We survey sealed nuclear cells whose only way in is a round port. We need a remotely driven inspection robot that changes shape: slim for the port, then broad and steady enough to drive in any direction and raise a scanner.

1. Port: 150 mm clear bore. Everything must pass it, wiring included. The launch tray behind it is 1.4 m long.
2. In the port it must turn itself upright if it rolls over.
3. In the cell it must drive forwards, sideways and on the spot, at 0.1 m/s or more, up ramps of 1 in 10. Working footprint: at most 550 x 550 mm.
4. It carries our laser scanner (50 x 50 x 70 mm, 130 g, 12 V, Ethernet) and a Geiger rod 11 mm across and 137 mm long, with 0.13 kg spare for a second instrument. The scanner must stand at least 400 mm above the floor and turn through a full circle.
5. Battery supply at 11.1 V nominal; one hour at a mean 35 W.
6. Mass 8.5 kg. One person lifts it by the middle while it is straight; allow for a 2 g jerk.
7. The cells hold loose contaminated dust. Keep it out of drives, batteries and electronics. Whatever touches the floor must come off for disposal without opening the drives.
8. A stop button on the robot. If radio contact is lost, the drives must be dead within half a second.
9. Ten robots a year. Our site workshop has a lathe, a mill, a saw and small printers, and will do the repairs.
10. Parts and bought units: about £7,000 a robot without the scanner, because some will never come out. Tooling has to pay for itself over a few dozen robots.

The designer's answer:

**A cylinder that becomes a vehicle**

The port and the scanner pull against each other. A one-piece machine that passes 150 mm can have its wheels no more than about 70 mm either side of its middle, with a scanner 400 mm up. So the robot has to fold. I take three links in line for the port, with a vertical hinge at each end of the middle one. Swing both legs through 90° and the line becomes a U with 350 mm between the legs and 261 mm between the wheels on each leg.

The wheels turn about the leg, so in the port their axles lie along the bore. Plain wheels could not drive that way, and steering gear has no room. Mecanum wheels, with free rollers at 45°, drive along their own axles when opposite hands turn against each other. One set of wheels therefore serves the port and the cell. The hands alternate along the straight robot, so the sideways forces cancel.

Wheels 147 mm across leave 1.5 mm all round. The U measures 350 + 147 = 497 mm by 55 + 436 = 491 mm, and the straight robot is 350 + 2 x 436 = 1222 mm long.

**Wheels with the leg running through them**

The inner wheel sits between the hinge and the battery, so structure and wires must pass through its middle. A motor on a central axle would block them, and a motor beside each wheel would lengthen the leg. I make the wheel hubless: a fixed core holds the servo, two 80 x 100 x 10 thin-section bearings run round it, and an internal gear in the hub is driven by a pinion 23 mm below centre. That leaves a 22 mm way for wires above the pinion.

The servo is a 12 V MX-28 with its own driver and absolute encoder. Through 46:23 teeth, at 11.1 V and with a tenth lost in the gears, it gives 2.3 x 2 x 0.9 = 4.1 N m at stall, and I rate it at a fifth, 0.83 N m. On a 1 in 10 ramp, a 9.5 kg robot needs about 9 N for the slope and 5 N for rolling. That is 3.5 N a wheel, or 0.26 N m at 73.5 mm radius. At rated torque the wheel turns at 120° a second, which is 0.15 m/s.

Each tyre is three bolted segments of five rollers. Undo twelve bolts and it lifts off without disturbing a bearing.

**Hinges that carry the harness**

The stowed scanner fills the left end of the middle link down to 18 mm above the axis, so the hinge drive has to lie below, in the leg's ball-shaped knuckle. An XM430 servo drives an 18-tooth pinion in a 35-tooth ring. Half a turn of the hinge is 350° of servo, and 358° from stop to stop, so the absolute encoder never reads one value twice. A 2:1 pair would pass a full turn.

Peak torque is 6.6 N m, rated 1.33 N m. Swinging a 4.1 kg leg on its turning wheels at 5% resistance takes 2 N at 0.26 m, about 0.5 N m.

Lifting sets the structure. At 2 g a leg weighs 80 N, with its centre about 0.23 m from the hinge, so the hinge sees 18 N m. Two 60 x 78 x 10 bearings with their middles 10 mm apart take that as 1.8 kN each, well within their static rating of about 11 kN. The bore of 60 mm is what lets the ring gear and a wire duct sit inside. A bent stainless yoke on the servo holds a pin in the pinion's far end, so that tooth load does not bend the servo's shaft.

**The arm and the middle link**

A telescopic mast would have to stow within the link's depth, with many short stages. A folding arm lies along the link instead. Pivoted 47 mm above the axis over the right hinge, it reaches 411 mm and stows with the scanner overhanging the left hinge, above a neck scooped to clear it. Raised, the scanner's base is 73.5 + 47 + 341 = 461.5 mm above the floor.

Scanner and spare payload make 0.26 kg at about 0.37 m, or 0.94 N m; the yaw servo adds 0.13 N m. The XM540 lift servo is rated at 2 N m here, which leaves 0.9 N m for the arm itself; its shells, rod and wires, about 0.2 kg at 0.2 m, take 0.4 N m. Another MX-28 turns the head half a turn each way, so a cable loop replaces a slip ring.

The link is two halves, screwed together through two tongues 12.5 mm wide and 27 mm deep at the seam. The 2 g lift puts about 80 N x 0.4 m = 32 N m there. I estimate 37 MPa in compression at the first screw, where the counterbore weakens the tongue.

**Weight where it helps righting**

Servos and packs lie low in the legs, but bearings and structure are symmetrical and the arm lies high. I add a shaped steel bar under each pack, 0.55 kg apiece and 41 mm below the axis. Together they lower the centre of mass by about 1.1 x 41 / 9.5 = 4.7 mm, to an estimated 3 mm below the axis. Without them it would be above, and weight would work against righting.

**Ten a year**

Moulds for the large shells would never pay, so links, knuckles, cores, hubs, carriers and arms are sintered PA12. It needs no supports in closed shapes and is tougher than a filament print. Sintering does not hold a bearing fit, so the pieces with bearing seats carry 0.5 mm of stock there and are turned or bored in the site workshop. The O-ring seats in the knuckles' collars are bored the same way.

Small flat pieces are printed in ABS. Leg tubes are ABS pipe 102 mm across, bored at the ends; tip covers are turned from ABS bar, and keels start as flat bar. Pinions are hobbed from acetal, which runs dry. The one mould is for the TPU rollers: 600 a year, all alike, from a simple two-part tool. Smart servos cost more than bare motors but save separate drivers, encoders and their wiring.

**Power, wires and stopping**

Each leg has an 11.1 V, 6 Ah pack and a power board; an arming plug in the tip, under a cover with two screws, is the main switch. All eight servos share one bus. Each leg breaks at a 26-way connector that mates as the leg is pushed into its knuckle. The harness then hangs in a slack bend and rises through the hinge's duct. The link's supply, bus and charge wires run outside, through two clips.

The stop button opens the relays of both legs. So does a timer on each board when the computer's heartbeat fails, and the computer beats only while it hears the operator.

**Building and servicing it**

Wheel units come first, then the loaded tray on the inner unit, the tube over it, the outer unit and the tip cover. Knuckles take their drive, then the turret and bearings from above. The right half of the link takes the stop button, the halves join and go on to the turrets, the legs push in, putty closes the ducts, the belly covers go on, and the arm drops into its cradles. The converter board and clips go on last. Four screws free a leg.

**Check against the brief**

1. Port: met on size, 147 mm over the rollers; with only 1.5 mm all round, the passage itself is to be tested. The link's top edges come next, at 73.4 mm radius. Outside wires must be dressed within the wheels' circle. Length met, 1222 mm.
2. Righting: missed by weight alone. 3 mm is a small margin, and it holds only with the arm stowed: 93 x 0.003 = 0.28 N m, against 5 x 0.0735 = 0.37 N m of rolling. The four wheels must turn the body upright and hold it there, guided by a tilt sensor on the right power board. The arm must never rise while the robot is straight, so the computer drives the lift only when both hinges read a quarter turn, and the hinges only when the arm is down.
3. Driving: met by calculation, 0.15 m/s at rated torque. Footprint met, 497 x 491 mm. Steadiness met by calculation: the centre of mass lies 8.2 x 0.23 / 9.55 = 0.197 m from the hinges' line, 71 mm inside the inner wheels', and the ramp shifts it by about 10 mm.
4. Instruments: height and turn met, 461.5 mm and ±180°; payload met by calculation. The Geiger rod fits only if its ends narrow to 7.8 mm, as drawn; a plain 11 mm rod finds 133 mm. The buyer must confirm the ends, or the upper arm must be lengthened. The loaded arm will sag by some millimetres. The 12 V scanner runs straight off the 11.1 V pack, so its working down to a flat pack is to be tested; if it drops out, its feed needs a step-up converter.
5. Endurance: met by calculation. One pack holds 67 Wh, 1.9 hours even if it carried all 35 W; a 4 Ah pack holds 44 Wh, 1.3 hours.
6. Mass: missed. I estimate 9.55 kg; the keels are 1.1 kg of that, and I keep them until the wheels right it without them. Light plates must then hold up the packs, and 4 Ah packs bring it to 9.55 - 1.1 - 0.3 = 8.15 kg, which leaves 0.35 kg for all new parts. The 2 g lift is missed too. The turret's screwed joint is the tightest place, at an estimated 37 MPa of the 42 that the nylon bears across its layers. A margin of 1.1 could drop a leg: this joint and the tongues need metal plates, sized for 2, and the hold of the plates' screws in the nylon has to be worked out.
7. Dust: missed. O-rings and grommets close the tubes round the packs and power boards, but the bearings' seals are non-contact ones, whose gap lets fine dust into the wheel and hinge drives. Contact seals must replace them, with their drag worked out. Open leg tips would let dust through the caps to the outer wheels' gears, so each tip has a cover on an O-ring. It comes off for every charge, so the tip must be wiped clean first. Bare collars and harness ducts would open into the hinge drives and, through the inner caps, to the inner wheels' gears. Each collar therefore has an O-ring in a bored seat, and soft duct-sealing putty fills the ducts round the wires, which don't move there. But the arm's two servos are unsealed, and the 5 V converter and some wires are exposed on the link. The servos need seals that let their horns turn. The converter must move into the left tube, which takes new runs for the 5 V and the stop loop, with the voltage drop worked out. Tyre removal: met.
8. Stopping: to be tested. The drives are dead within 0.2 s of the last heartbeat, which leaves the computer 0.3 s to notice a lost radio. No joint has a brake, so the arm sinks when power is cut, and lands on its rubber buffers only if the head is straight. The lift has no room for one, and the arm could trap a hand at a stop button beside it. The button therefore sits in the link's outer face, 29 mm below the top edge and out of the arm's fall; fingers laid over the link can still be trapped. That stays open: a guard, or a spring that bears the arm's weight, must be added before release. Landing with the head turned is to be tested.
9. Volume and workshop: met; only sintering, laser cutting and bending, hobbing, moulding, zinc plating and the boards need to go out.
10. Cost: not costed, nor is the mould shown to pay: its price must be set against machining 60 rollers a robot, over a few dozen robots. Stock pipe and bar, tool-free sintering, a single mould and catalogue servos and bearings serve it.

The model below lacks the light plates and 4 Ah packs, the joints' metal plates, the arm's seals and its guard or spring, the bearings' contact seals and the converter's move; all three steps hold up its release.

1. Draw the changes, load-test the joints, let the arm sink with its head turned, and time the stop when the radio is lost.
2. Try passage and righting in a pipe, without the keels, and sealing in dust.
3. Weigh and cost the robot, and run the scanner down to a flat pack.

design.py (build123d, millimetres) builds the pieces and their assembly, and ends with product, the parts list, where each made piece names the folder of its shop programs. Its other words: bodies: what moves as one, the first standing still; joins: how the copies of a body hold; joints: a tree, each at 0 in the pose drawn; stops: copies that meet at the end of a range; couples: gears, screws, belts and cables; rolls: how it runs on the floor; cables: drawn only; order: each copy with the way it comes from, and how far; show: about six seconds of the product at work; along: threaded on before the wire is fixed; yearly: how many are made in a year; spec: the ratings, loads, sizes and flows of such a product; drives: what moves each axis; tools: tool points with their payload; tolerances: datums, sizes and fits that matter, by piece. Part 1 of 3:

FILE: design.py
"""150: a three-link survey robot on four hubless mecanum wheels, folded into its U."""

import math
from collections import defaultdict, namedtuple
from functools import cache

from build123d import *


# Layout. Heights on the link and in the legs count from the leg axes.
WHEEL_R = 73.5
AXIS_Z = WHEEL_R
HINGE_X = 175
INNER_Y, OUTER_Y = 126, 387  # hinge to the middle of each wheel
LIFT = 2
BODY_R = 51  # tubes and core flanges
PLAY = 0.3  # between printed faces that slide or plug together
LEAD = 0.5  # lead-in chamfers
BOND_GAP = 0.1  # on the diameter of a bonded seat
PRESS = 0.09  # on the diameter of a pressed seat; shoulders keep the ring when the nylon lets go
END_PLAY = 0.3  # of a wheel's bearings, so that the cap seats on its posts
PILOT_PLAY = 0.05  # on the diameter of the pilot that lines up a wheel's two journals
STOCK = 0.5  # a sintered blank has this much more on each face that is cut

# Holes
CLEAR = {2: 2.2, 2.5: 2.9, 3: 3.4, 4: 4.5}
TAPPING_PILOT, SMALL_PILOT = 2.3, 1.8  # for 2.9 and 2.2 screws
INSERT_D, INSERT_L = {3: 4, 4: 5}, {3: 5, 4: 6}  # an insert is drawn at the size of its hole; its knurl stands proud of that and melts in
SINK_D = 6.8  # ISO 10642 M3

# Smart servos: front face at z = 0, output on the z axis, tail toward +y
Servo = namedtuple("Servo", "width length depth nose horn_d proud pcd screw holes")
MX28 = Servo(35.6, 50.6, 35.5, 12.5, 20, 3, 16, 2, [(x, y) for x in (-15, 15) for y in (15, 30)])
XM430 = Servo(28.5, 46.5, 34, 11.25, 20.5, 2, 16, 2, [(x, y) for x in (-11, 11) for y in (-8, 32)])
XM540 = Servo(33.5, 58.5, 44, 13.75, 26, 2.6, 22, 2.5, [(y, z) for y in (8, 40) for z in (-10, -34)])  # holes in its side
MX28_WAIST, MX28_TAB = 26, 4.5
XM430_SIDE_HOLES = [(4, -11), (4, -23)]  # y and z, in both sides
HORN_HUB_D, HORN_HUB_L, HORN_BOSS_D, HORN_BOSS_H = 10, 6, 7.9, 2  # a horn is tapped through its flange only: no screw passes it
SERVO_THREAD_L, SIDE_THREAD_L = 6, 4

# Gears
Gears = namedtuple("Gears", "module pinion ring width")
WHEEL_GEARS = Gears(2, 23, 46, 9.5)
HINGE_GEARS = Gears(1.5, 18, 35, 12.2)  # under 2 : 1, so that the servo turns less than once from stop to stop
PRESSURE_ANGLE, PINION_BORE = 20, 8
PINION_BACKLASH, RING_BACKLASH = 0.1, 0.2
WHEEL_OFFSET, HINGE_OFFSET = (g.module * (g.ring - g.pinion) / 2 for g in (WHEEL_GEARS, HINGE_GEARS))

# Thin-section ball bearings with non-contact seals: bore, outside, width, thickness of a ring
Bearing = namedtuple("Bearing", "bore outside width ring")
WHEEL_BEARING = Bearing(80, 100, 10, 3)  # 6816
HINGE_BEARING = Bearing(60, 78, 10, 2.6)  # 6812

# Wheel unit: z along the leg from the middle of the wheel, the core toward -z, y up
BEARING_Z = 8
HUB_HALF = BEARING_Z + WHEEL_BEARING.width
HUB_R, HUB_SHOULDER_R, RING_W = 52.5, 48.7, 12
KEY_W, KEY_L, KEY_H = 10, 12, 2
FLANGE_Z0, FLANGE_Z1, SPIGOT_END = 19, 26.5, 46
TUBE_WALL, TIP_T = 3, 2  # TIP_T: the end of a tip cover
SPIGOT_R, NOSE_R, STEP_Z0, STEP_Z1 = 48.6, 47.9, 39.6, 40.9  # the O-ring sits on a narrower nose
MOUTH_D, SEAL_D, RAMP_Z0, RAMP_Z1 = 97.4, 96.2, 39.9, 41.7  # in a tube the 97 mm ring passes the screw holes untouched, and a ramp then squeezes it
RADIAL_Z, RADIAL_TURNS, INSERT_R = 37.5, (0, 90, 180, 280), 48.4  # the four screws of a spigot; the lowest stands aside, so that core, tube and knuckle join one way up
CORD, GROOVE_D, GROOVE_W, GROOVE_Z = 2, 93, 2.7, 42.8
CORE_BORE_R, SLOT_W, POST_X, POST_PILOT, CAP_WEB = 37.2, 53, 32, 3, 6
CORE_POCKET_R, CORE_POCKET_X, CORE_POCKET_Y = 43.5, 6, 8  # lighten a core above the axis
WIRE_HOLE_D, WIRE_HOLE_Y = 22, 25
CONDUIT_WALL, CONDUIT_Z0, CONDUIT_Z1, SOCKET_Z = 1.5, -6.5, 15, 26  # a conduit in each cap takes the wires past the gears to a socket
CONDUIT_D = WIRE_HOLE_D + 2 * CONDUIT_WALL
GROMMET_BORE, GROMMET_D, GROMMET_LIP, GROMMET_SQUEEZE = 18, 26, 1.5, 0.4
CAP_RECESS_R, CAP_HOLE_R = 38, 42.5
RIB_W, RIB_R, RIB_Z0, RIB_Z1, RIB_LEAD = 4, 34, 20, 40, 1.2  # a rib in the recess clocks the leg in its knuckle before the connector meets
WHEEL_SERVO_Z = -7.5
TUBE_L = OUTER_Y - INNER_Y - 2 * FLANGE_Z1

# Connectors: width, height, length of the socket and of the plug that stands out of it
Connector = namedtuple("Connector", "width height socket plug")
XT30, MICRO_FIT = Connector(10.2, 5.2, 12, 11), Connector(22, 7, 17, 8)
DSUB_W, DSUB_H, DSUB_T, DSUB_HOLE_X, DSUB_NOSE, DSUB_BACK = 39.1, 12.5, 1, 16.65, 6, 4.5  # D-sub, shell size A
DSUB_BODY_W, DSUB_BODY_H = 26, 10.5
FLOAT, FLOAT_BUSH_D, FLOAT_BUSH_BORE, FLOAT_BUSH_PROUD = 0.5, 5, 2.3, 0.5  # the leg plug floats this far each way on two bushes of its own
PLUG_SHORT = 0.6  # the plug stays this far from bottoming, so that the leg seats on its collar
CONTACT_GRIP = 0.02
HOLDER_T, HOLDER_COLLAR, ARMING_Z = 2, 6, 34
SUPPLY_PLUG_L = 20
TIE_W, TIE_T, TIE_HEAD = 3.6, 1, 4.5  # cable tie

# Tyre: z along the leg, the keepers toward +z
ROLLERS, SEGMENTS, ROLLER_ANGLE = 15, 3, 45
PITCH, SPAN = 360 / ROLLERS, 360 / SEGMENTS
ROLLER_R, ROLLER_END_R, ROLLER_L = 8.5, 7, 40
BUSH_BORE, BUSH_D, BUSH_L, BUSH_FLANGE_D, BUSH_FLANGE_T = 3.05, 4.5, 5, 7.5, 0.75  # one in each end of a roller
ROLLER_SEAT, ROLLER_BORE, ROLLER_WAIST, ROLLER_PLAY = 4.4, 4, 3.6, 0.4  # the bore has draft between the seats
ROLLER_CIRCLE = WHEEL_R - ROLLER_R
AXLE_D, AXLE_L, AXLE_HOLE, AXLE_SHIFT = 3, 57, 3.2, 1.5  # the axle reaches up to the keeper
TYRE_HALF, TOOTH_Z, TYRE_R, TYRE_EDGE_R, RIM_R = 25, 12, 70.5, 68, 55.7
SKEW = 19  # the ends of a segment follow the rollers, degrees each way
SPLIT = 0.4  # the bolts draw this gap shut, which stretches the ring on to the hub
LUG_T, LUG_H, LUG_R0, LUG_R1, LUG_CORNER = 5.5, 8, 54, 70, 3.5
LUG_BOLT_R, LUG_BOLT_Z = (58, 66), 29.3
KEEPER_T, KEEPER_SCREW_R, BEAD_R, BEAD_W, BEAD_H = 2.5, 55.5, 59.2, 1.2, 0.8
ROLLER_TURNS = [(k - 2) * PITCH for k in range(ROLLERS // SEGMENTS)]
KEEPER_TURNS = [(k - 1.5) * PITCH for k in range(4)]

# Knuckle: the hinge on z, the leg toward -y
SEAM_Z, LINK_Z = 13.5, 17.5
KNUCKLE_END = INNER_Y - FLANGE_Z1
BALL_R, COLLAR_R, KNUCKLE_WALL, SLOPE_Y0, SLOPE_Y1 = 55, 53, 4, 58, 78
NECK = [(79, 104), (72, 95), (62, 86), (50, 81), (35, 80), (12, 80)]  # distance from the hinge, width
SEAT_Z = SEAM_Z - 2 * HINGE_BEARING.width
TURRET_LIP, TURRET_WEB_Z, TURRET_SEAT_Z, TURRET_SCREW_R, TURRET_HOLE_R, REGISTER_R = 2.5, 6, 11.5, 24, 20.5, 27.5
TURRET_CLEAR, TURRET_HEAD_ROOM, TURRET_HEAD_Z = 3.6, 6.6, 14.2  # coarse holes under flat-seated heads, so that the register alone centres a turret
DUCT_X, DUCT_INNER, DUCT_R, DUCT_L = -21.5, -15, 27.8, 24  # the harness's way through a hinge; the arm's plug, 22 x 7, passes it head first
DUCT_WALL, DUCT_CORNER, DUCT_GAP = 1.5, 1, 0.6  # the wall stays this gap clear of the pinion at either stop
STOP_R0, STOP_R1, STOP_W, STOP_Z, OVERRUN = 28, 35.8, 20, -15, 2  # a lug under the turret meets the knuckle this many degrees past each end
STOP_L, STOP_FLANGE_T = 20, 1.5  # a stop's length behind its face, and the turret's flange that carries the lug
GUARD_Z, GUARD_T, GUARD_Y = STOP_Z - 0.8, 1.6, -40  # a shelf under the lug's path keeps the harness out of the stops
MOUNT_W, MOUNT_Y, VISOR_Z = 41, 19, 28  # the leg plug's mount in the collar
TIE_BAR_Y, TIE_BAR_W, TIE_BAR_T, TIE_Z, BUNDLE_T = -68, 12, 4, 5, 8.8  # the tongue to which the harness is tied behind the plug
HINGE_SERVO_Z, KNUCKLE_FLOOR = -11, 4
RING_POCKET_R0, RING_POCKET_R1, RING_POCKET_Y, RING_RIB_W, RING_BOSS_W = 42.5, 50.5, -7, 3, 10  # lighten the ring round the bearings, short of the stops
RETAINER_R, RETAINER_T, RETAINER_RIM, RETAINER_SCREW_R = 49.5, 2.5, 3.2, 44

# Outboard bearing of a hinge pinion, about the servo's output
YOKE_T, YOKE_BEND_R, YOKE_W, YOKE_END_R, YOKE_EDGE = 2.5, 2.5, 20, 6, 5
YOKE_X = XM430.width / 2 + 0.05  # the inner faces
YOKE_Y = -HINGE_GEARS.module * (HINGE_GEARS.pinion + 2) / 2 - 1.2
YOKE_Z = XM430.proud + HINGE_GEARS.width + 3
PIN_D, PIN_L, PIN_THREAD_L, PIN_DRILL_L = 7.94, 12.5, 7, 10

# Central link. Its skin by levels: height, half width in the middle, radius at the hinge
LINK_SKIN = [(-46, 38.5, 39), (-30, 38.5, 41), (-15, 38.5, 44), (0, 38.5, 47), (14, 38.5, 48.5), (26, 38.5, 48), (36, 38.5, 46.5),
             (44, 38.5, 44), (51, 38.5, 41), (57, 38.2, 37), (62, 36.3, 32), (65.5, 33, 26.5), (67.4, 29, 21), (68, 24, 15)]
LINK_TOP, LINK_SHOULDER, SWELL_X = 68, 44, 80
BELLY = [(0, 3.5), (76.5, 40), (108, -12)]  # half of the M, outside the cover
SHOE_X, SHOE_TOE, SHOE_Z, COVER_T, HAUNCH_GAP = 118, 137, -44, 3, 1.5
COVER_SCREW_Y = 33
CHANNEL_W, CHANNEL_Z, BAY_X = 37, 46, 36
BAY_W = XM540.depth + 2 * XM540.proud
WELL_W, LINK_WALL = 41, 2.5
LIDAR_BAY_X0, LIDAR_BAY_X1, LIDAR_BAY_W = -95, -155, 57
ROOT_BAY_X0, ROOT_BAY_X1, ROOT_BAY_Z = 121.5, 203, 20
BOSS_Z, BOSS_POCKET_R, BOSS_POCKET_W = 16, 30, 45  # the floor over a turret, 2 under the stowed lidar
BOSS_R, BOSS_GAP = 35.8, 0.8  # that floor's boss carries the cheeks well past the turret's screws, and turns in the retainer with this gap
WIRE_SLOT_X, WIRE_SLOT_L, WIRE_SLOT_H = 155, 26, 5  # at the foot of each dome, behind the knuckle
BIGHT_X, HAUNCH_X = -66, 107  # the ends of the room for the arm's cables
BUFFER_X, BUFFER_Y, BUFFER_D, BUFFER_H = -146, 14, 10, 3  # the stowed arm lies on two rubber feet
FORK_PLAY, FORK_LEAD_Z, CRADLE_W, CRADLE_T = 0.6, 63, 14, 2
SLEEVE_D, SLEEVE_L = 6, 10  # on the pivot screw; it floats in the inner cheek
SEAM_X, SEAM_W = 151, 0.8  # across the outer rail
LAP_L, LAP_Y0, LAP_Y1, LAP_Z0, LAP_Z1, LAP_SCREW_X = 32, 21.5, 34, 24, 34, (-9, -23)
LAP_HEAD_ROOM = 8  # the tongues reach down to the belly cover, and the screws' heads lie sunk in them
PIVOT_Z, PIVOT_SEAT_Y, HORN_SEAT_Y = 47, 34, 28.3
CLIP_X, CLIP_Z, CLIP_Y = 118, 37, -43
CLIP_W, CLIP_H, CLIP_T, CLIP_GAP, CLIP_INSIDE, CLIP_PITCH, CLIP_CORNER = 13, 26, 2, 4.5, 9, 19, 4
SWITCH_X, SWITCH_Y, SWITCH_Z, SWITCH_WALL = 53, 38.2, 39, 2  # the stop switch's seat in the outer face, out of the arm's fall, and the wall left there
SWITCH_BODY, SWITCH_SEAT_D, SWITCH_LEAD_HOLE = 8, 12, 2.8

# Boards
BOARD_T, BOARD_HOLE, BOARD_CORNER = 1.6, 3.2, 2
CONVERTER_L, CONVERTER_W, CONVERTER_HOLE_X, CONVERTER_Y, CONVERTER_Z = 70, 24, 30.5, -41.5, 41
CONVERTER_SOCKETS = {"in": (-23, 0), "out": (22.5, -5.5), "stop": (22.5, 5.5)}
POWER_W, POWER_L, POWER_HOLE_X, POWER_HOLE_Y = 68, 48, 29.5, 19.5
POWER_SOCKETS = {"battery": (14, -19), "thermistor": (2, -14.6), "arming": (-9, -19), "outer wheel": (22.5, -17.5), "charge": (29, -6),
                 "aux": (-22, 16.5), "link": (-15, 16.5), "inner wheel": (-7, 16.5), "hinge": (0.5, 16.5), "arm": (10, 16.5), "bus": (21, 16.5)}

# Tray in a leg tube, about the tube's middle, the hinge toward +y
KEEL_W, KEEL_L, KEEL_Z, KEEL_R = 40, 167, -35.5, 47.5  # ballast: keeps the straight robot's centre of mass 3 mm below the leg axes, with its payload
KEEL_SCREW_Y, KEEL_SEAT, KEEL_NOTCH = 80.3, 5, 6.5
PACK_W, PACK_L, PACK_H = 43, 150, 30
PAD_T, CUSHION_W, CUSHION_L, CUSHION_T, CUSHION_GAP, CUSHION_Y = 1, 40, 15, 2, 1.4, 45  # the foam is squeezed by three tenths
PACK_Z = KEEL_Z + PAD_T + PACK_H
TRAY_Z, TRAY_END = PACK_Z + CUSHION_GAP, (OUTER_Y - INNER_Y) / 2 - SPIGOT_END
TRAY_W, TRAY_T, TRAY_BOSS, TRAY_PLAY, CAGE_W, CAGE_LUG = 76, 2.5, 7, 0.6, 49, 12
TRAY_SCREW_X, TRAY_SCREW_Z = 32, -12
TONGUES, TONGUE_T, TONGUE_L, TONGUE_LEAD = [(33.5, 8), (-33.5, 5)], 6, 6.5, 1.2  # place and width; unequal, so that the tray goes in upright only
POWER_Y, COMPUTER_Y = -50, 19
COMPUTER_W, COMPUTER_L = 56, 85
COMPUTER_HOLES = [(x, y) for x in (-24.5, 24.5) for y in (-39, 19)]  # Raspberry Pi, 58 x 49

# Lower arm: about its pivot, stowed, toward -x
ARM_TOP, ARM_H, ARM_WALL = LINK_TOP - PIVOT_Z, 21.5, 3
LOWER_W, LOWER_L, FOOT_T, FOOT_W, GUSSET_L = 34, 159, 4, 38, 14
ROOT_L, ROOT_STRAP, ROOF_X, ROOF_END_T = 48, 4, 16, 1.2
ROOT_CHEEK_Y, ROOT_CHEEK_X, ROOT_CHEEK_Z, ROOT_BLEND = 24, -8, 19, 4.5  # the cheeks reach the front screws, short of the link's cradles
NOTCH_L, NOTCH_H = 26, 9.5  # in the outer wall, where the head's cables leave the channel
GUIDE_Y, GUIDE_W, GUIDE_WALL = 20.3, 4, 1.5  # takes them past the yaw servo
HOOK_X, HOOK_Y0, HOOK_Y1, HOOK_W, HOOK_T, HOOK_GAP = (-16, -46), -10, 1.5, 4, 1.5, 3.5  # hold the cables under the sleeve
ARM_SOCKET_X, ARM_SOCKET_Z, BULKHEAD_T = -83, 5, 6
SERVO_PLUG_W, SERVO_PLUG_H = 11, 6.5  # passes a 9.9 x 3.9 bus plug
SIDE_HOLE_D, SIDE_HOLE_X, SIDE_HOLE_Z = 2.5, -153, 15
WALL_HOLE_D, WALL_HOLE_X, WALL_HOLE_Z = 4, (-56, -101), 11  # in the outer wall
YAW_Z = ARM_TOP - MX28.nose

# Head: about the face of the yaw horn, toward -x
UPPER_W, UPPER_L, UPPER_FOOT_T, UPPER_END_T, UPPER_END_GAP = 32, 138.5, 5.5, 20, 18
UPPER_RELIEF, BAR_W, BAR_T = 4, 5, 1.5  # the walls end this far above the floor, so that they cannot pinch a cable
LEAD_HOLE_D, LEAD_HOLE_Z = 16, -18  # passes an RJ45 plug
BRACKET_T, CHEEK_T, TAB_W, TAB_L = 5, 2, 10, 6
BRACKET_SCREW_Y, BRACKET_SCREW_Z, BRACKET_SEAT, BRACKET_HEAD_ROOM = 11.5, 3, 3, 6.5  # two button heads lie sunk under the lidar, 3 d from the plate's edge
BRACKET_BOSS_D, BRACKET_BOSS_L = 8.4, 10  # round their inserts in the upper arm
LIDAR_W, LIDAR_BASE, LIDAR_H, LIDAR_HOLE, LIDAR_THREAD_L = 50, 36, 70, 20, 6  # Hokuyo UST-20LX
LIDAR_X, LIDAR_Z = -UPPER_L - BRACKET_T, MX28.nose - LIDAR_W / 2
PROBE_D, PROBE_END_D, PROBE_SOCKET = 11, 7.8, 2.5
PROBE_L = UPPER_L - UPPER_FOOT_T - 2 * PLAY

UP = (Align.CENTER, Align.CENTER, Align.MIN)
DOWN = (Align.CENTER, Align.CENTER, Align.MAX)
CUT = Mode.SUBTRACT


def polar(r, angle):
    return r * math.cos(math.radians(angle)), r * math.sin(math.radians(angle))


def facing(at, way, across=None):
    """A place at that point with its z along way."""
    return Plane(origin=at, z_dir=way, x_dir=across).location


def block(x0, x1, y0, y1, z0, z1):
    """The box between these faces."""
    (x0, x1), (y0, y1), (z0, z1) = sorted((x0, x1)), sorted((y0, y1)), sorted((z0, z1))
    return Solid.make_box(x1 - x0, y1 - y0, z1 - z0, Plane((x0, y0, z0)))


def rod(place, d, z0, z1):
    """A round bar along the z of a place."""
    return Solid.make_cylinder(d / 2, abs(z1 - z0), Plane(place * Pos(0, 0, min(z0, z1))))


def outline(points, plane=Plane.XZ):
    """The face inside these corners; on XZ they are (radius, height) for a revolve."""
    return plane * Face(Wire.make_polygon([(*p, 0) for p in points]))


def sunk_hole(place, depth):
    """Room for an M3 countersunk screw whose head lies flush at that place."""
    r, rim = CLEAR[3] / 2, SINK_D / 2
    return place * Solid.revolve(outline([(0, 0.5), (rim, 0.5), (rim, 0), (r, r - rim), (r, -depth), (0, -depth)]), 360, Axis.Z)


def gear_face(module, teeth, tip, root, thinner):
    """Involute teeth, the first on +x. tip and root count in modules from the pitch circle."""
    pitch_r = module * teeth / 2
    base_r = pitch_r * math.cos(math.radians(PRESSURE_ANGLE))
    tip_r, root_r = pitch_r + tip * module, pitch_r - root * module

    def involute(r):
        angle = math.acos(min(base_r / r, 1))
        return math.tan(angle) - angle

    def half(r):
        return math.degrees((math.pi * module / 2 - thinner) / (2 * pitch_r) + involute(pitch_r) - involute(r))

    start = max(root_r, base_r)
    flank = [start, (start + tip_r) / 2, tip_r]
    edges = []
    for k in range(teeth):
        turn, following = 360 * k / teeth, 360 * (k + 1) / teeth
        rise = [polar(r, turn - half(r)) for r in flank]
        fall = [polar(r, turn + half(r)) for r in reversed(flank)]
        gap = [fall[-1], polar(root_r, turn + half(start)), polar(root_r, following - half(start)), polar(start, following - half(start))]
        edges += [Edge.make_three_point_arc(*rise), Edge.make_line(rise[-1], fall[0]), Edge.make_three_point_arc(*fall)]
        edges += [Edge.make_line(a, b) for a, b in zip(gap, gap[1:]) if math.dist(a, b) > 1e-6]
    return Face(Wire(edges))


def ring_gear_room(gears):
    """What an internal gear leaves free; its tips are shortened to clear the pinion's roots."""
    return gear_face(gears.module, gears.ring, 1.25, 0.8, -RING_BACKLASH)


def horn_holes(servo, count):
    return [Pos(*polar(servo.pcd / 2, 45 + 360 * k / count)) for k in range(count)]


def radial_places(r, side=1):
    """The four screws round a spigot on that side of a wheel, heads outward."""
    return [facing((*polar(r, turn), side * RADIAL_Z), (*polar(1, turn), 0)) for turn in RADIAL_TURNS]


def tapered(place, width, height, length, lead):
    """A bar along the z of a place, its far end drawn in by lead; with a negative lead it flares there."""
    rims = [Pos(0, 0, z) * Wire.make_rect(width - 2 * inset, height - 2 * inset) for z, inset in ((0, 0), (length - abs(lead), 0), (length, lead))]
    return place * Solid.make_loft(rims, ruled=True).clean()


# ---------------------------------------------------------------- tyre

def roller_place(turn, hand):
    """The middle of a roller, z along its axle. hand: 1 right, -1 left."""
    return Rot(0, 0, turn) * Pos(ROLLER_CIRCLE, 0, 0) * Rot(-hand * ROLLER_ANGLE, 0, 0)


def lug_places(hand):
    """The split at a segment's leading end on each face: x outward, y into the next segment."""
    return [(Rot(0, 0, SPAN / 2 + side * hand * SKEW), side) for side in (1, -1)]


def make_roller():
    """Its barrel keeps the tyre round."""
    end = ROLLER_L / 2
    bore = [(ROLLER_END_R, end), (ROLLER_SEAT / 2, end), (ROLLER_SEAT / 2, end - BUSH_L), (ROLLER_BORE / 2, end - BUSH_L)]
    with BuildPart() as roller:
        with BuildSketch(Plane.XZ):
            with BuildLine():
                ThreePointArc((ROLLER_END_R, -end), (ROLLER_R, 0), (ROLLER_END_R, end))
                Polyline(*bore, (ROLLER_WAIST / 2, 0), *[(r, -z) for r, z in reversed(bore)])
            make_face()
        revolve(axis=Axis.Z)
    return roller.part


def make_roller_axle():
    with BuildPart() as axle:
        Cylinder(AXLE_D / 2, AXLE_L)
        chamfer(axle.edges().filter_by(GeomType.CIRCLE), 0.2)
    return axle.part


@cache
def make_right_carrier():
    """A third of a right-handed tyre: a rim, two toothed flanges and four clamp lugs."""
    half = [(HUB_R, 0), (RIM_R, 0), (RIM_R, TOOTH_Z), (TYRE_R, TOOTH_Z), (TYRE_R, TYRE_HALF - KEEPER_T), (TYRE_EDGE_R, TYRE_HALF), (HUB_R, TYRE_HALF)]
    pocket_r, thrust = ROLLER_R + 0.4, ROLLER_L / 2 + BUSH_FLANGE_T + ROLLER_PLAY
    with BuildPart() as carrier:
        for side in (1, -1):
            start = side * SKEW - SPAN / 2
            revolve(Rot(0, 0, start) * outline([(r, side * z) for r, z in half]), Axis.Z, SPAN)
        # Roller pockets, the neighbours' included
        for turn in [ROLLER_TURNS[0] - PITCH, *ROLLER_TURNS, ROLLER_TURNS[-1] + PITCH]:
            with BuildSketch(Plane(roller_place(turn, 1))):
                with Locations((pocket_r, 0)):
                    SlotCenterToCenter(2 * pocket_r, 2 * pocket_r)
            extrude(amount=thrust, both=True, mode=CUT)
        # Seat of the keeper
        add(rod(Pos(), 2 * WHEEL_R, TYRE_HALF - KEEPER_T, TYRE_HALF), mode=CUT)
        # Lugs, splits and bolt holes at both ends
        for split_place, side in lug_places(1):
            for end, place in ((-1, split_place), (1, split_place * Rot(0, 0, -SPAN))):
                lug = block(LUG_R0, LUG_R1, 0, end * (SPLIT / 2 + LUG_T), side * (TYRE_HALF - KEEPER_T - 0.5), side * (TYRE_HALF + LUG_H))
                add(place * lug.fillet(LUG_CORNER, lug.edges().filter_by(Axis.Y).group_by(Axis.Z)[-1 if side > 0 else 0]))
                add(place * block(HUB_R - 2, WHEEL_R, -SPLIT / 2, SPLIT / 2, -side * PLAY, side * 2 * TYRE_HALF), mode=CUT)
                add([rod(place * facing((r, 0, side * LUG_BOLT_Z), (0, end, 0)), CLEAR[3], 0, 2 * LUG_T) for r in LUG_BOLT_R], mode=CUT)
            # Play in the step between the two halves of the rim
            step = outline([(HUB_R - 1, -PLAY), (WHEEL_R, -PLAY), (WHEEL_R, PLAY), (HUB_R - 1, PLAY)])
            revolve(Rot(0, 0, side * SPAN / 2 - SKEW) * step, Axis.Z, 2 * SKEW, mode=CUT)
        # Axle holes, open under the keeper
        add([rod(roller_place(turn, 1), AXLE_HOLE, AXLE_SHIFT - AXLE_L / 2 - PLAY, AXLE_L / 2 + 8) for turn in ROLLER_TURNS], mode=CUT)
        add([rod(Pos(*polar(KEEPER_SCREW_R, SKEW + turn)), TAPPING_PILOT, TYRE_HALF - 10.5, TYRE_HALF) for turn in KEEPER_TURNS], mode=CUT)
        # Window for the hub's key
        add(block(HUB_R - 2, RIM_R + 1, -KEY_W / 2 - 0.1, KEY_W / 2 + 0.1, -KEY_L / 2 - 0.1, KEY_L / 2 + 0.1), mode=CUT)
    return carrier.part


def make_left_carrier():
    with BuildPart() as carrier:
        add(mirror(make_right_carrier(), Plane.XZ, mode=Mode.PRIVATE))
    return carrier.part


def make_axle_keeper():
    """Closes a segment's five axle holes."""
    apex = (SPLIT / 2 + LUG_T + PLAY) / math.sin(math.radians(SPAN / 2))
    sector = [(0, 0), polar(3 * WHEEL_R, -SPAN / 2), polar(3 * WHEEL_R, SPAN / 2)]
    with BuildPart() as keeper:
        with BuildSketch():
            Circle(TYRE_EDGE_R + 1)
            Circle(HUB_R, mode=CUT)
            with Locations((apex, 0)):
                Polygon(*sector, align=None, mode=Mode.INTERSECT)
            with Locations([polar(KEEPER_SCREW_R, turn) for turn in KEEPER_TURNS]):
                Circle(3.1 / 2, mode=CUT)
        extrude(amount=KEEPER_T)
        # A bead runs round outside the screws
        with BuildSketch(Plane.XY.offset(KEEPER_T)):
            Circle(BEAD_R + BEAD_W / 2)
            Circle(BEAD_R - BEAD_W / 2, mode=CUT)
            with Locations((apex, 0)):
                Polygon(*sector, align=None, mode=Mode.INTERSECT)
        extrude(amount=BEAD_H)
    return keeper.part


# ---------------------------------------------------------------- wheel unit

def journal_faces(size, start, end):
    """Turned faces, as (radius, place along the axis): a bearing's journal from its lead-in at start, and its shoulder at end."""
    journal = (size.bore + PRESS) / 2
    return [(journal - LEAD, start), (journal, start + math.copysign(LEAD, end - start)), (journal, end), (size.bore / 2 + size.ring, end)]


def seat_faces(d, start, end, shoulder_r, lead=LEAD):
    """The same for a bored seat."""
    return [(d / 2 + lead, start), (d / 2, start + math.copysign(lead, end - start)), (d / 2, end), (shoulder_r, end)]


# The faces of each list are cut in one set-up. The posts' ends seat on the cap's web, and their pilot centres it.
POST_END, POST_R, PILOT_R = BEARING_Z + POST_PILOT, (WHEEL_BEARING.bore + PRESS) / 2 - LEAD, CORE_BORE_R - PILOT_PLAY / 2
CORE_FACES = [(SLOT_W / 2, POST_END), (PILOT_R - LEAD, POST_END), (PILOT_R, POST_END - LEAD), (PILOT_R, BEARING_Z - PLAY), (POST_R, BEARING_Z - PLAY),
              *journal_faces(WHEEL_BEARING, -BEARING_Z, -HUB_HALF)]
CAP_FACES = [(CORE_BORE_R, BEARING_Z), *journal_faces(WHEEL_BEARING, BEARING_Z, HUB_HALF + END_PLAY)]
CAP_SEAT = seat_faces(2 * CORE_BORE_R, BEARING_Z, POST_END, WIRE_HOLE_Y - CONDUIT_D / 2 - 2 * CONDUIT_WALL, PLAY)
SPIGOT_FACES = [(NOSE_R - LEAD, SPIGOT_END), (NOSE_R, SPIGOT_END - LEAD), (NOSE_R, STEP_Z1), (SPIGOT_R, STEP_Z0), (SPIGOT_R, FLANGE_Z1), (BODY_R, FLANGE_Z1)]
HUB_SEAT = seat_faces(WHEEL_BEARING.outside + BOND_GAP, HUB_HALF, BEARING_Z, HUB_SHOULDER_R)


def spigot_profile():
    """Outside of a core or cap, from the bearing's shoulder on: flange and spigot."""
    return [(WHEEL_BEARING.bore / 2 + WHEEL_BEARING.ring, FLANGE_Z0), (BODY_R, FLANGE_Z0), *reversed(SPIGOT_FACES), (0, SPIGOT_END)]


def seal_groove(side):
    place, z0, z1 = Pos(0, 0, side * GROOVE_Z), -GROOVE_W / 2, GROOVE_W / 2
    return rod(place, 2 * BODY_R, z0, z1) - rod(place, GROOVE_D, z0, z1)


TRAY_HOLES = [Pos(side * TRAY_SCREW_X, TRAY_SCREW_Z, -SPIGOT_END) * Rot(180, 0, 0) for side in (-1, 1)]
SOCKET = Pos(0, WIRE_HOLE_Y, SOCKET_Z)
LEG_PLUG = SOCKET * Pos(0, 0, 2 * DSUB_T + DSUB_NOSE + PLUG_SHORT) * Rot(0, 180, 0)
SOCKET_HOLES = [Pos(side * DSUB_HOLE_X, 0) for side in (-1, 1)]


def make_wheel_core(stock=()):
    """The fixed middle of a wheel: spigot, first journal, servo cup and two posts beside the pinion. With stock: its blank, which has no groove yet."""
    floor = WHEEL_SERVO_Z - MX28.depth
    with BuildPart() as core:
        revolve(outline([(0, POST_END), *CORE_FACES[1:], *[(r, -z) for r, z in spigot_profile()]]), Axis.Z)
        if stock:
            add(stock)
        else:
            add(seal_groove(-1), mode=CUT)
        with BuildSketch(Plane.XY.offset(floor)):
            Circle(CORE_BORE_R)
            Rectangle(SLOT_W, 2 * BODY_R, mode=Mode.INTERSECT)
        extrude(amount=-floor, mode=CUT)
        add(block(-SLOT_W / 2, SLOT_W / 2, -BODY_R, BODY_R, -BEARING_Z, HUB_HALF), mode=CUT)
        add([rod(Pos(x, 0), INSERT_D[4], POST_END - 12, POST_END + STOCK) for x in (-POST_X, POST_X)], mode=CUT)
        add([rod(place, INSERT_D[4], -9, 1) for place in radial_places(SPIGOT_R, -1)], mode=CUT)
        with BuildSketch(Plane.XY.offset(floor)):
            Circle(CORE_POCKET_R)
            with Locations((0, CORE_POCKET_Y)):
                Rectangle(2 * BODY_R, BODY_R, align=(Align.CENTER, Align.MIN), mode=Mode.INTERSECT)
            Rectangle(2 * CORE_POCKET_X, 2 * BODY_R, mode=CUT)
        extrude(amount=-floor - FLANGE_Z0 - 3, mode=CUT)
        # Wire hole, servo screws, and the tray's two screws and funnelled slots in the back wall
        add(rod(Pos(0, WIRE_HOLE_Y), WIRE_HOLE_D, -SPIGOT_END, floor), mode=CUT)
        add([rod(Pos(x, y - WHEEL_OFFSET), CLEAR[2.5], -SPIGOT_END, floor) for x, y in MX28.holes], mode=CUT)
        add([rod(place, INSERT_D[4], -10, 0) for place in TRAY_HOLES], mode=CUT)
        for x, width in TONGUES:
            slot = facing((x, TRAY_Z + TONGUE_T / 2, TONGUE_L + LEAD - SPIGOT_END), (0, 0, -1), (1, 0, 0))
            add(tapered(slot, width + 2 * PLAY, TONGUE_T + PLAY, TONGUE_L + LEAD, -TONGUE_LEAD), mode=CUT)
    return core.part


def make_end_cap(stock=()):
    """Carries a wheel's second bearing. Its spigot goes into the knuckle, or takes the leg's tip cover. With stock: its blank, which has no groove yet."""
    web, back, wire_hole = POST_END, POST_END + CAP_WEB, Pos(0, WIRE_HOLE_Y)
    with BuildPart() as cap:
        revolve(outline([(0, web), *reversed(CAP_SEAT[:-1]), *CAP_FACES[1:], *spigot_profile()]), Axis.Z)
        if stock:
            add(stock)
        else:
            add(seal_groove(1), mode=CUT)
        revolve(outline([(0, back), (CORE_BORE_R, back), (CORE_BORE_R, FLANGE_Z0), (CAP_RECESS_R, FLANGE_Z0 + 1),
                         (CAP_RECESS_R, SPIGOT_END), (0, SPIGOT_END)]), Axis.Z, mode=CUT)
        with BuildSketch(Plane.XY.offset(back)):
            Circle(CORE_BORE_R)
            with Locations((0, WIRE_HOLE_Y - DSUB_H / 2)):
                Rectangle(SLOT_W, 2 * BODY_R, align=(Align.CENTER, Align.MAX), mode=Mode.INTERSECT)
            with Locations(wire_hole):
                Circle(CONDUIT_D / 2 + CONDUIT_WALL, mode=CUT)
            with Locations((-POST_X, 0), (POST_X, 0)):
                Circle(CLEAR[4] / 2)
        extrude(amount=-CAP_WEB - STOCK, mode=CUT)
        add([rod(place, INSERT_D[4], -9, 1) for place in radial_places(SPIGOT_R)], mode=CUT)
        # Seat of the conduit, two bosses for the socket behind it, and the rib
        add([rod(wire_hole, CONDUIT_D + PLAY, 0, CONDUIT_Z1), rod(wire_hole, WIRE_HOLE_D, web, back)], mode=CUT)
        add([rod(SOCKET * place, 6.6, back - SOCKET_Z, 0) for place in SOCKET_HOLES])
        add([rod(SOCKET * place, TAPPING_PILOT, -10, 0) for place in SOCKET_HOLES], mode=CUT)
        add(tapered(Pos(0, RIB_R + RIB_W / 2 + 0.75, RIB_Z0), RIB_W, RIB_W + 1.5, RIB_Z1 - RIB_Z0, RIB_LEAD))
        # M3 clearance holes for a camera or tether cap
        add([rod(Pos(*polar(CAP_HOLE_R, turn)), CLEAR[3], SPIGOT_END - 10, SPIGOT_END) for turn in (30, 150, 210, 330)], mode=CUT)
    return cap.part


def make_conduit():
    """A length of 25 mm electrical conduit, bonded into the cap once that is turned."""
    with BuildPart() as conduit:
        Cylinder(CONDUIT_D / 2, CONDUIT_Z1 - CONDUIT_Z0, align=UP)
        Cylinder(WIRE_HOLE_D / 2, CONDUIT_Z1 - CONDUIT_Z0, align=UP, mode=CUT)
    return conduit.part


def make_arming_holder():
    """Carries the arming socket in a leg's tip, on the cap's two bosses."""
    with BuildPart() as holder:
        with BuildSketch():
            RectangleRounded(DSUB_W + 2, DSUB_H - 2, 3)
            with Locations(SOCKET_HOLES):
                Circle(3.1 / 2, mode=CUT)
        extrude(amount=HOLDER_T)
        Box(XT30.width + 2 * HOLDER_T, XT30.height + 2 * HOLDER_T, HOLDER_COLLAR, align=UP)
        Box(XT30.width + 2 * BOND_GAP, XT30.height + 2 * BOND_GAP, HOLDER_COLLAR, align=UP, mode=CUT)
    return holder.part


def make_geared_hub(stock=()):
    """Internal gear between two bearing seats; three keys drive the tyre. Nylon swells off a press fit, so the bearings are bonded in."""
    half = [(0, RING_W / 2), (HUB_SHOULDER_R, RING_W / 2), *reversed(HUB_SEAT), (HUB_R, HUB_HALF)]
    with BuildPart() as hub:
        revolve(outline(half + [(r, -z) for r, z in reversed(half)]), Axis.Z)
        if stock:
            add(stock)
        extrude(ring_gear_room(WHEEL_GEARS), amount=RING_W, both=True, mode=CUT)
        with BuildSketch(Plane.XY):
            with PolarLocations(HUB_R + KEY_H / 2 - 0.5, SEGMENTS):
                RectangleRounded(KEY_H + 1, KEY_W, LEAD)
        extrude(amount=KEY_L / 2, both=True)
    return hub.part


def pinion(gears, servo):
    """A spur gear that sits on the boss of a servo horn."""
    with BuildPart() as gear:
        extrude(gear_face(gears.module, gears.pinion, 1, 1.25, PINION_BACKLASH), amount=gears.width, dir=(0, 0, 1))
        add(rod(Pos(), PINION_BORE, 0, gears.width), mode=CUT)
        add([rod(place, CLEAR[2], 0, gears.width) for place in horn_holes(servo, 8)], mode=CUT)
    return gear.part


def make_wheel_pinion():
    return pinion(WHEEL_GEARS, MX28)


def make_hinge_pinion():
    return pinion(HINGE_GEARS, XM430)


# ---------------------------------------------------------------- leg

TUBE_SCREWS = [Rot(0, turn, 0) * Pos(0, 0, TUBE_L / 2 + FLANGE_Z1) * place for turn in (0, 180) for place in radial_places(BODY_R, -1)]
# The bored end of a tube: radius, depth
TUBE_MOUTH = [(MOUTH_D / 2 + LEAD, 0), (MOUTH_D / 2, LEAD), (MOUTH_D / 2, RAMP_Z0 - FLANGE_Z1), (SEAL_D / 2, RAMP_Z1 - FLANGE_Z1),
              (SEAL_D / 2, SPIGOT_END + 1 - FLANGE_Z1)]


def make_leg_tube():
    end = TUBE_L / 2
    half = [(BODY_R, end), *[(r, end - depth) for r, depth in TUBE_MOUTH], (BODY_R - TUBE_WALL, end - TUBE_MOUTH[-1][1])]
    with BuildPart() as tube:
        revolve(outline(half + [(r, -z) for r, z in reversed(half)]), Axis.Z)
        add([rod(place, CLEAR[4], -TUBE_WALL - 1, 1) for place in TUBE_SCREWS], mode=CUT)
    return tube.part


TIP_SCREWS = radial_places(BODY_R)[::2]


def spigot_room(stock=0):
    """What a spigot and its O-ring need in the piece that goes over them, less the stock of a blank."""
    bore = [(r - stock, FLANGE_Z1 + depth) for r, depth in TUBE_MOUTH]
    return Solid.revolve(outline([(0, FLANGE_Z1), *bore, (0, bore[-1][1])]), 360, Axis.Z)


def make_tip_cover():
    """Closes a leg's tip over the arming plug."""
    with BuildPart() as cover:
        add(rod(Pos(), 2 * BODY_R, FLANGE_Z1, SPIGOT_END + 1 + TIP_T))
        chamfer(cover.edges().group_by(Axis.Z)[-1], 1)
        add(spigot_room(), mode=CUT)
        add([rod(place, CLEAR[4], -TUBE_WALL - 1, 1) for place in TIP_SCREWS], mode=CUT)
    return cover.part


POWER_HOLES = [(x, y) for x in (-POWER_HOLE_X, POWER_HOLE_X) for y in (-POWER_HOLE_Y, POWER_HOLE_Y)]
DECK_Z, BAY_END = TRAY_Z + TRAY_T + TRAY_BOSS, PACK_L / 2 + CUSHION_GAP
KEEL_HOLES = [facing((0, side * KEEL_SCREW_Y, KEEL_Z), (0, 0, -1)) for side in (-1, 1)]
TRAY_SCREWS = [facing((side * TRAY_SCREW_X, BAY_END, TRAY_SCREW_Z), (0, -1, 0)) for side in (-1, 1)]


def make_battery_tray():
    """A cage for the pack, closed below by the keel; the boards stand on it. It is screwed to the inner core, and its tongues rest in both."""
    top, side_wall, edge = TRAY_Z + TRAY_T, PACK_W / 2 + PLAY, TRAY_W / 2
    ends = {1: TRAY_END, -1: TRAY_PLAY - TRAY_END}
    with BuildPart() as tray:
        add(block(-edge, edge, ends[-1], ends[1], TRAY_Z, top))
        add([block(side * (edge - 3), side * edge, ends[-1], ends[1], top, TRAY_Z + TONGUE_T) for side in (-1, 1)])
        # End walls with lugs round the pack's corners, and the flange
        add([block(-CAGE_W / 2, CAGE_W / 2, side * (BAY_END - CAGE_LUG), end, KEEL_Z, TRAY_Z) for side, end in ends.items()])
        add(block(-side_wall, side_wall, -BAY_END, BAY_END, KEEL_Z, TRAY_Z), mode=CUT)
        add(block(-edge, edge, BAY_END, TRAY_END, TRAY_SCREW_Z - 8, TRAY_Z))
        add([rod(place, CLEAR[4], BAY_END - TRAY_END, 0) for place in TRAY_SCREWS], mode=CUT)
        add([rod(place, INSERT_D[3], -8, 0) for place in KEEL_HOLES], mode=CUT)
        for side, end in ends.items():
            for x, width in TONGUES:
                root = facing((-side * x, side * BAY_END, TRAY_Z + TONGUE_T / 2), (0, side, 0), (1, 0, 0))
                add(tapered(root, width, TONGUE_T, side * end - BAY_END + TONGUE_L, TONGUE_LEAD))
            # Blind pockets cover the heads of the wheel servos' screws
            add([rod(facing((x, end, y - WHEEL_OFFSET), (0, side, 0)), 6.5, -3.2, 0) for x, y in MX28.holes if y < WHEEL_OFFSET], mode=CUT)
        # Way up for the pack's leads
        add(block(-8, 8, -BAY_END - 5, 6 - BAY_END, PACK_Z - 10, top), mode=CUT)
        for holes, at, pilot in ((POWER_HOLES, POWER_Y, TAPPING_PILOT), (COMPUTER_HOLES, COMPUTER_Y, SMALL_PILOT)):
            with Locations([(x, y + at, top) for x, y in holes]):
                Cylinder(3.3, TRAY_BOSS, align=UP)
            with Locations([(x, y + at, DECK_Z) for x, y in holes]):
                Cylinder(pilot / 2, 8.5, align=DOWN, mode=CUT)
    return tray.part


def make_keel_bar():
    """Its underside follows the tube."""
    with BuildPart() as bar:
        with BuildSketch(Plane.XZ):
            Circle(KEEL_R)
            with Locations((0, KEEL_Z)):
                Rectangle(KEEL_W, KEEL_R, align=(Align.CENTER, Align.MAX), mode=Mode.INTERSECT)
        extrude(amount=KEEL_L / 2, both=True)
        with BuildSketch(Plane.XY.offset(KEEL_Z - KEEL_SEAT)):
            with Locations([(0, side * KEEL_L / 2) for side in (-1, 1)]):
                SlotCenterToCenter(KEEL_L - 2 * KEEL_SCREW_Y, KEEL_NOTCH, rotation=90)
        extrude(amount=-KEEL_R, mode=CUT)
        add([rod(place, CLEAR[3], 0, KEEL_SEAT) for place in KEEL_HOLES], mode=CUT)
    return bar.part


HINGE_SERVO = Pos(0, -HINGE_OFFSET, HINGE_SERVO_Z) * Rot(0, 0, 180)
RETAINER_HOLES = [Pos(*polar(RETAINER_SCREW_R, turn)) for turn in range(45, 360, 90)]
TURRET_HOLES = [Pos(*polar(TURRET_SCREW_R, turn)) for turn in (50, 130, 230, 310)]  # close to the walls of the link's bays
COLLAR = facing((0, -INNER_Y, 0), (0, 1, 0), (-1, 0, 0))
KNUCKLE_SEAT = seat_faces(HINGE_BEARING.outside - PRESS, SEAM_Z, SEAT_Z, HINGE_BEARING.outside / 2 - HINGE_BEARING.ring)
TURRET_FACES = journal_faces(HINGE_BEARING, SEAM_Z, SEAT_Z)


def knuckle_skin(inset):
    """A ball, a waisted neck and a collar, moved in by inset."""
    with BuildPart() as skin:
        for y, width in NECK:
            with BuildSketch(Plane.XZ.offset(y)):
                SlotOverall(2 * (COLLAR_R - inset) - 1, width - 2 * inset, rotation=90)
        loft()
        Sphere(BALL_R - inset, rotation=(0, 0, 90))
        add(rod(COLLAR, 2 * (COLLAR_R - inset), FLANGE_Z1, INNER_Y - SLOPE_Y1))
    return skin.part


def plug_mount():
    """In the collar, reaching into the cap's recess: two posts for the leg plug under a roof, whose keyway takes the cap's rib."""
    face, back = LEG_PLUG.position.Z + FLOAT_BUSH_PROUD, INNER_Y - SLOPE_Y0
    room = FLOAT + PLAY
    with BuildPart() as mount:
        add(block(-MOUNT_W / 2, MOUNT_W / 2, MOUNT_Y, BODY_R, face, back))
        add(block(-DSUB_BODY_W / 2, DSUB_BODY_W / 2, WIRE_HOLE_Y + DSUB_H / 2 + room, BODY_R, VISOR_Z, face))
        add(rod(Pos(), 2 * (CAP_RECESS_R - 2 * PLAY), VISOR_Z, back), mode=Mode.INTERSECT)
        add(block(-DSUB_BODY_W / 2 - room, DSUB_BODY_W / 2 + room, 0, WIRE_HOLE_Y + DSUB_BODY_H / 2 + room, face, back), mode=CUT)
        half, mouth, end = RIB_W / 2 + PLAY, RIB_W / 2 + PLAY + RIB_LEAD, RIB_Z1 + 1
        keyway = [(mouth, VISOR_Z), (half, VISOR_Z + RIB_LEAD), (half, end)]
        extrude(outline(keyway + [(-x, z) for x, z in reversed(keyway)], Plane.XZ.offset(2 * PLAY - RIB_R)), amount=2 * RIB_W, dir=(0, 1, 0), mode=CUT)
        add([rod(LEG_PLUG * place, SMALL_PILOT, -10, 0) for place in SOCKET_HOLES], mode=CUT)
    return COLLAR * mount.part


def hinge_stops(roof):
    """Two buttresses that run into the wall and the roof, on the shelf that parts the lug's path from the harness."""
    with BuildPart() as stops:
        with BuildSketch(Plane.XY.offset(GUARD_Z)):
            with Locations((0, GUARD_Y)):
                Rectangle(2 * BALL_R, 2 * BALL_R, align=(Align.CENTER, Align.MIN))
            Circle(STOP_R0, mode=CUT)
        extrude(amount=-GUARD_T)
        fillet(stops.edges().filter_by(GeomType.CIRCLE), 0.4 * GUARD_T)
        for turn, side in ((-OVERRUN, -1), (180 + OVERRUN, 1)):
            add(Rot(0, 0, turn) * block(STOP_R0, BALL_R, side * STOP_W / 2, side * (STOP_W / 2 + STOP_L), GUARD_Z - GUARD_T, roof + 1))
    return stops.part

def make_knuckle(stock=()):
    """The leg's ball end: two bearings under the seam, the hinge servo below them, a collar for the inner wheel. With stock: its blank."""
    seat, bore, shoulder = (HINGE_BEARING.outside - PRESS) / 2, SPIGOT_R + 0.2, KNUCKLE_SEAT[-1][0]
    floor, roof, far = HINGE_SERVO_Z - XM430.depth, SEAT_Z - 2.5, BALL_R + 1
    scoop = [(far, SEAM_Z), (-SLOPE_Y0, SEAM_Z), (-SLOPE_Y1 - 2, far), (far, far)]
    room = [(far, floor), (far, roof), (-seat - 8, roof), (-seat - 8, SEAM_Z - KNUCKLE_WALL), (-SLOPE_Y0 - 3, SEAM_Z - KNUCKLE_WALL),
            (-SLOPE_Y1 - 3, bore - 4), (-KNUCKLE_END, bore - 4), (-KNUCKLE_END, floor)]
    outside = knuckle_skin(0)
    hollow = knuckle_skin(KNUCKLE_WALL + 1.5) & Solid.extrude(outline(room, Plane.YZ.offset(-far)), (2 * far, 0, 0))
    stops, mount = hinge_stops(roof) & knuckle_skin(KNUCKLE_WALL / 2), plug_mount()
    with BuildPart() as knuckle:
        add(outside)
        add(hollow, mode=CUT)
        add(COLLAR * spigot_room(STOCK if stock else 0), mode=CUT)
        add([rod(COLLAR * place, CLEAR[4], bore - COLLAR_R - 1, 1) for place in radial_places(COLLAR_R)], mode=CUT)
        add([stops, mount])
        # The tie's tongue hangs from the slope, and its foot keeps the tie on
        foot = TIE_Z - TIE_W / 2 - PLAY
        add([block(-half, half, TIE_BAR_Y, TIE_BAR_Y + TIE_BAR_T, foot - TIE_BAR_T, top) for half, top in ((TIE_BAR_W / 2, WIRE_HOLE_Y), (TIE_BAR_W / 2 + 2, foot))])
        extrude(outline(scoop, Plane.YZ), amount=2 * far, both=True, mode=CUT)
        revolve(outline([(0, roof - 1), (shoulder, roof - 1), *reversed(KNUCKLE_SEAT), (0, SEAM_Z)]), Axis.Z, mode=CUT)
        if stock:
            add(stock)
        add([rod(place, INSERT_D[3], SEAM_Z - 10, SEAM_Z + STOCK) for place in RETAINER_HOLES], mode=CUT)
        # Pockets in the ring, open below, between a middle rib and the bosses of the inserts
        with BuildSketch(Plane.XY.offset(roof)):
            Circle(RING_POCKET_R1)
            Circle(RING_POCKET_R0, mode=CUT)
            with Locations((0, RING_POCKET_Y)):
                Rectangle(2 * far, 2 * far, align=(Align.CENTER, Align.MIN), mode=Mode.INTERSECT)
            Rectangle(RING_RIB_W, 2 * far, mode=CUT)
            with PolarLocations(RETAINER_SCREW_R, len(RETAINER_HOLES), 45):
                Rectangle(2 * RING_BOSS_W, RING_BOSS_W, mode=CUT)
        extrude(amount=SEAM_Z - KNUCKLE_WALL - roof, mode=CUT)
        # Bed of the servo, and its screws
        add(block(-XM430.width / 2 - PLAY, XM430.width / 2 + PLAY, 0, -KNUCKLE_END, floor, roof), mode=CUT)
        for x, y in XM430.holes:
            add(rod(HINGE_SERVO * Pos(x, y, -XM430.depth), CLEAR[2.5], -KNUCKLE_FLOOR, 0), mode=CUT)
            add(rod(HINGE_SERVO * Pos(x, y, -XM430.depth), 5.2, -3 * KNUCKLE_FLOOR, -KNUCKLE_FLOOR), mode=CUT)
    return knuckle.part


def duct(wall, z0, z1):
    """The harness's way through a turret, where the pinion never comes, with that much round it."""
    pinion_r = HINGE_GEARS.module * (HINGE_GEARS.pinion + 2) / 2
    with BuildPart() as way:
        with BuildSketch(Plane.XY.offset(z0)) as section:
            Circle(DUCT_R + wall)
            with Locations((DUCT_INNER + wall, 0)):
                Rectangle(DUCT_R, DUCT_L + 2 * wall, align=(Align.MAX, Align.CENTER), mode=Mode.INTERSECT)
            with Locations([polar(HINGE_OFFSET, side * (90 + OVERRUN)) for side in (-1, 1)]):
                Circle(pinion_r + DUCT_GAP + DUCT_WALL - wall, mode=CUT)
            fillet(section.vertices().filter_by(lambda corner: abs(corner.Y) > 1), DUCT_CORNER + wall)
        extrude(amount=z1 - z0)
    return way.part


def make_hinge_turret(stock=()):
    """The link's stub axle, with the hinge's internal gear in its skirt. The duct's wall keys it to the link. With stock: its blank."""
    foot = SEAT_Z - TURRET_LIP
    lip, register, flange = TURRET_FACES[-1][0], REGISTER_R + PLAY / 2, foot + STOP_FLANGE_T
    shell = [(0, foot), (STOP_R1, foot), (STOP_R1, flange), (lip, flange), *reversed(TURRET_FACES), (register, SEAM_Z), (register, TURRET_SEAT_Z),
             (0, TURRET_SEAT_Z)]
    way, wall = duct(0, foot, SEAM_Z), duct(DUCT_WALL, foot, SEAM_Z)
    with BuildPart() as turret:
        revolve(outline(shell), Axis.Z)
        if stock:
            add(stock)
        extrude(Pos(0, 0, foot) * ring_gear_room(HINGE_GEARS), amount=TURRET_WEB_Z - foot, dir=(0, 0, 1), mode=CUT)
        add(rod(Pos(), 2 * TURRET_HOLE_R, foot, SEAM_Z), mode=CUT)
        add([rod(place, INSERT_D[3], TURRET_WEB_Z, SEAM_Z) for place in TURRET_HOLES], mode=CUT)
        add(wall)
        add(way, mode=CUT)
        add(block(-STOP_R0, -STOP_R1, -STOP_W / 2, STOP_W / 2, STOP_Z, foot) & rod(Pos(), 2 * STOP_R1, STOP_Z, foot))
    return turret.part


YOKE_HOLES = [facing((side * (YOKE_X + YOKE_T), y, z), (side, 0, 0)) for side in (-1, 1) for y, z in XM430_SIDE_HOLES]
YOKE_LEVELS = [z for _, z in XM430_SIDE_HOLES]
YOKE_Z0, YOKE_Z1, YOKE_END = min(YOKE_LEVELS) - YOKE_EDGE, max(YOKE_LEVELS) + YOKE_EDGE, XM430_SIDE_HOLES[0][0] + YOKE_EDGE


def make_pinion_yoke():
    """Bent sheet: two cheeks on the hinge servo, and an arm over its pinion that carries the pin."""
    back, bend = YOKE_Y - YOKE_T, YOKE_BEND_R
    with BuildPart() as yoke:
        with BuildSketch(Plane.XY.offset(YOKE_Z0)):
            for grown, mode in ((YOKE_T, Mode.ADD), (0, CUT)):
                with Locations((0, YOKE_Y - grown)):
                    RectangleRounded(2 * (YOKE_X + grown), 100, bend + grown, align=(Align.CENTER, Align.MIN), mode=mode)
        extrude(amount=YOKE_Z1 - YOKE_Z0)
        with BuildSketch(Plane.YZ):
            for grown, mode in ((YOKE_T, Mode.ADD), (0, CUT)):
                with Locations((YOKE_Y - grown, YOKE_Z + grown)):
                    RectangleRounded(100, 100, bend + grown, align=(Align.MIN, Align.MAX), mode=mode)
        extrude(amount=YOKE_W / 2, both=True)
        add(block(-BODY_R, BODY_R, back, YOKE_END, YOKE_Z0, YOKE_Z + YOKE_T), mode=Mode.INTERSECT)
        # The arm narrows to a round end
        with BuildSketch(Plane.XY.offset(YOKE_Z)):
            with Locations((0, YOKE_Y + bend + YOKE_T)):
                Rectangle(2 * YOKE_W, 2 * YOKE_W, align=(Align.CENTER, Align.MIN))
            half = [(YOKE_W / 2, YOKE_Y + bend + YOKE_T), (YOKE_END_R, 0)]
            Polygon(*half, *[(-x, y) for x, y in reversed(half)], align=None, mode=CUT)
            Circle(YOKE_END_R, mode=CUT)
            Circle(CLEAR[4] / 2)
        extrude(amount=YOKE_T, mode=CUT)
        add([rod(place, CLEAR[2.5], -YOKE_T, 0) for place in YOKE_HOLES], mode=CUT)
    return yoke.part


def make_pinion_pin():
    """The hinge pinion runs on it. The yoke's wide hole lets it find the bore before its screw is tightened."""
    with BuildPart() as pin:
        Cylinder(PIN_D / 2, PIN_L, align=DOWN)
        chamfer(pin.edges().filter_by(GeomType.CIRCLE).sort_by(Axis.Z)[0], LEAD)
        Cylinder(4 / 2, PIN_THREAD_L, align=DOWN, mode=CUT)
        Cylinder(3.3 / 2, PIN_DRILL_L, align=DOWN, mode=CUT)
    return pin.part


def make_bearing_retainer():
    """The dark seam of a hinge. It holds the outer rings down, and its bore and rim narrow the gap under the link."""
    lip, rim = BOSS_R + BOSS_GAP, RETAINER_R - 1.5
    with BuildPart() as retainer:
        revolve(outline([(lip, 0), (RETAINER_R, 0), (RETAINER_R, RETAINER_RIM), (rim, RETAINER_RIM), (rim, RETAINER_T), (lip, RETAINER_T)]), Axis.Z)
        add([sunk_hole(place * Pos(0, 0, RETAINER_T), RETAINER_T) for place in RETAINER_HOLES], mode=CUT)
    return retainer.part


# ---------------------------------------------------------------- central link

def belly_line(inset):
    """Half of the M, moved inset into the link."""
    (x0, z0), (x1, z1), (x2, z2) = BELLY
    rise, fall = (z1 - z0) / (x1 - x0), (z2 - z1) / (x2 - x1)
    up, down = z0 + inset * math.hypot(1, rise), z1 - fall * x1 + inset * math.hypot(1, fall)
    peak = (down - up) / (rise - fall)
    return [(0, up), (peak, up + rise * peak), ((z2 - down) / fall, z2)]


def cover_screws():
    """Flush in the two slopes of a belly cover, heads outward."""
    places = []
    for (x0, z0), (x1, z1), share in ((*BELLY[:2], 0.6), (*BELLY[1:], 0.45)):
        places += [facing((x0 + share * (x1 - x0), y, z0 + share * (z1 - z0)), (z1 - z0, 0, x0 - x1), (0, 1, 0)) for y in (-COVER_SCREW_Y, COVER_SCREW_Y)]
    return places


@cache
def link_skin(inset):
    """The outside of the link's +x half, moved in by inset: straight sides that swell into a dome over the hinge, scooped for the knuckle."""
    levels = []
    for z, w, r in LINK_SKIN:
        crown = max(z - LINK_SHOULDER, 0) / (LINK_TOP - LINK_SHOULDER)
        z, w, r = z - inset * crown, w - inset, r - inset
        sides = [edge for s in (-1, 1) for edge in (
            Edge.make_line((0, s * w, z), (SWELL_X, s * w, z)),
            Edge.make_bezier((SWELL_X, s * w, z), (SWELL_X + 35, s * w, z), (HINGE_X - 35, s * r, z), (HINGE_X, s * r, z)))]
        ends = [Edge.make_line((0, -w, z), (0, w, z)), Edge.make_three_point_arc((HINGE_X, -r, z), (HINGE_X + r, 0, z), (HINGE_X, r, z))]
        levels.append(Face(Wire(sides + ends)))
    with BuildPart() as skin:
        loft(levels)
        with BuildSketch(Plane.XZ):
            with Locations((HINGE_X, 0)):
                Circle(BALL_R + HAUNCH_GAP + inset)
                Rectangle(2 * BODY_R, 4 * BODY_R, align=(Align.MIN, Align.CENTER))
            with Locations((HINGE_X, LINK_Z + inset)):
                Rectangle(4 * BODY_R, 2 * LINK_TOP, align=(Align.CENTER, Align.MIN), mode=CUT)
        extrude(amount=BODY_R, both=True, mode=CUT)
    return skin.part
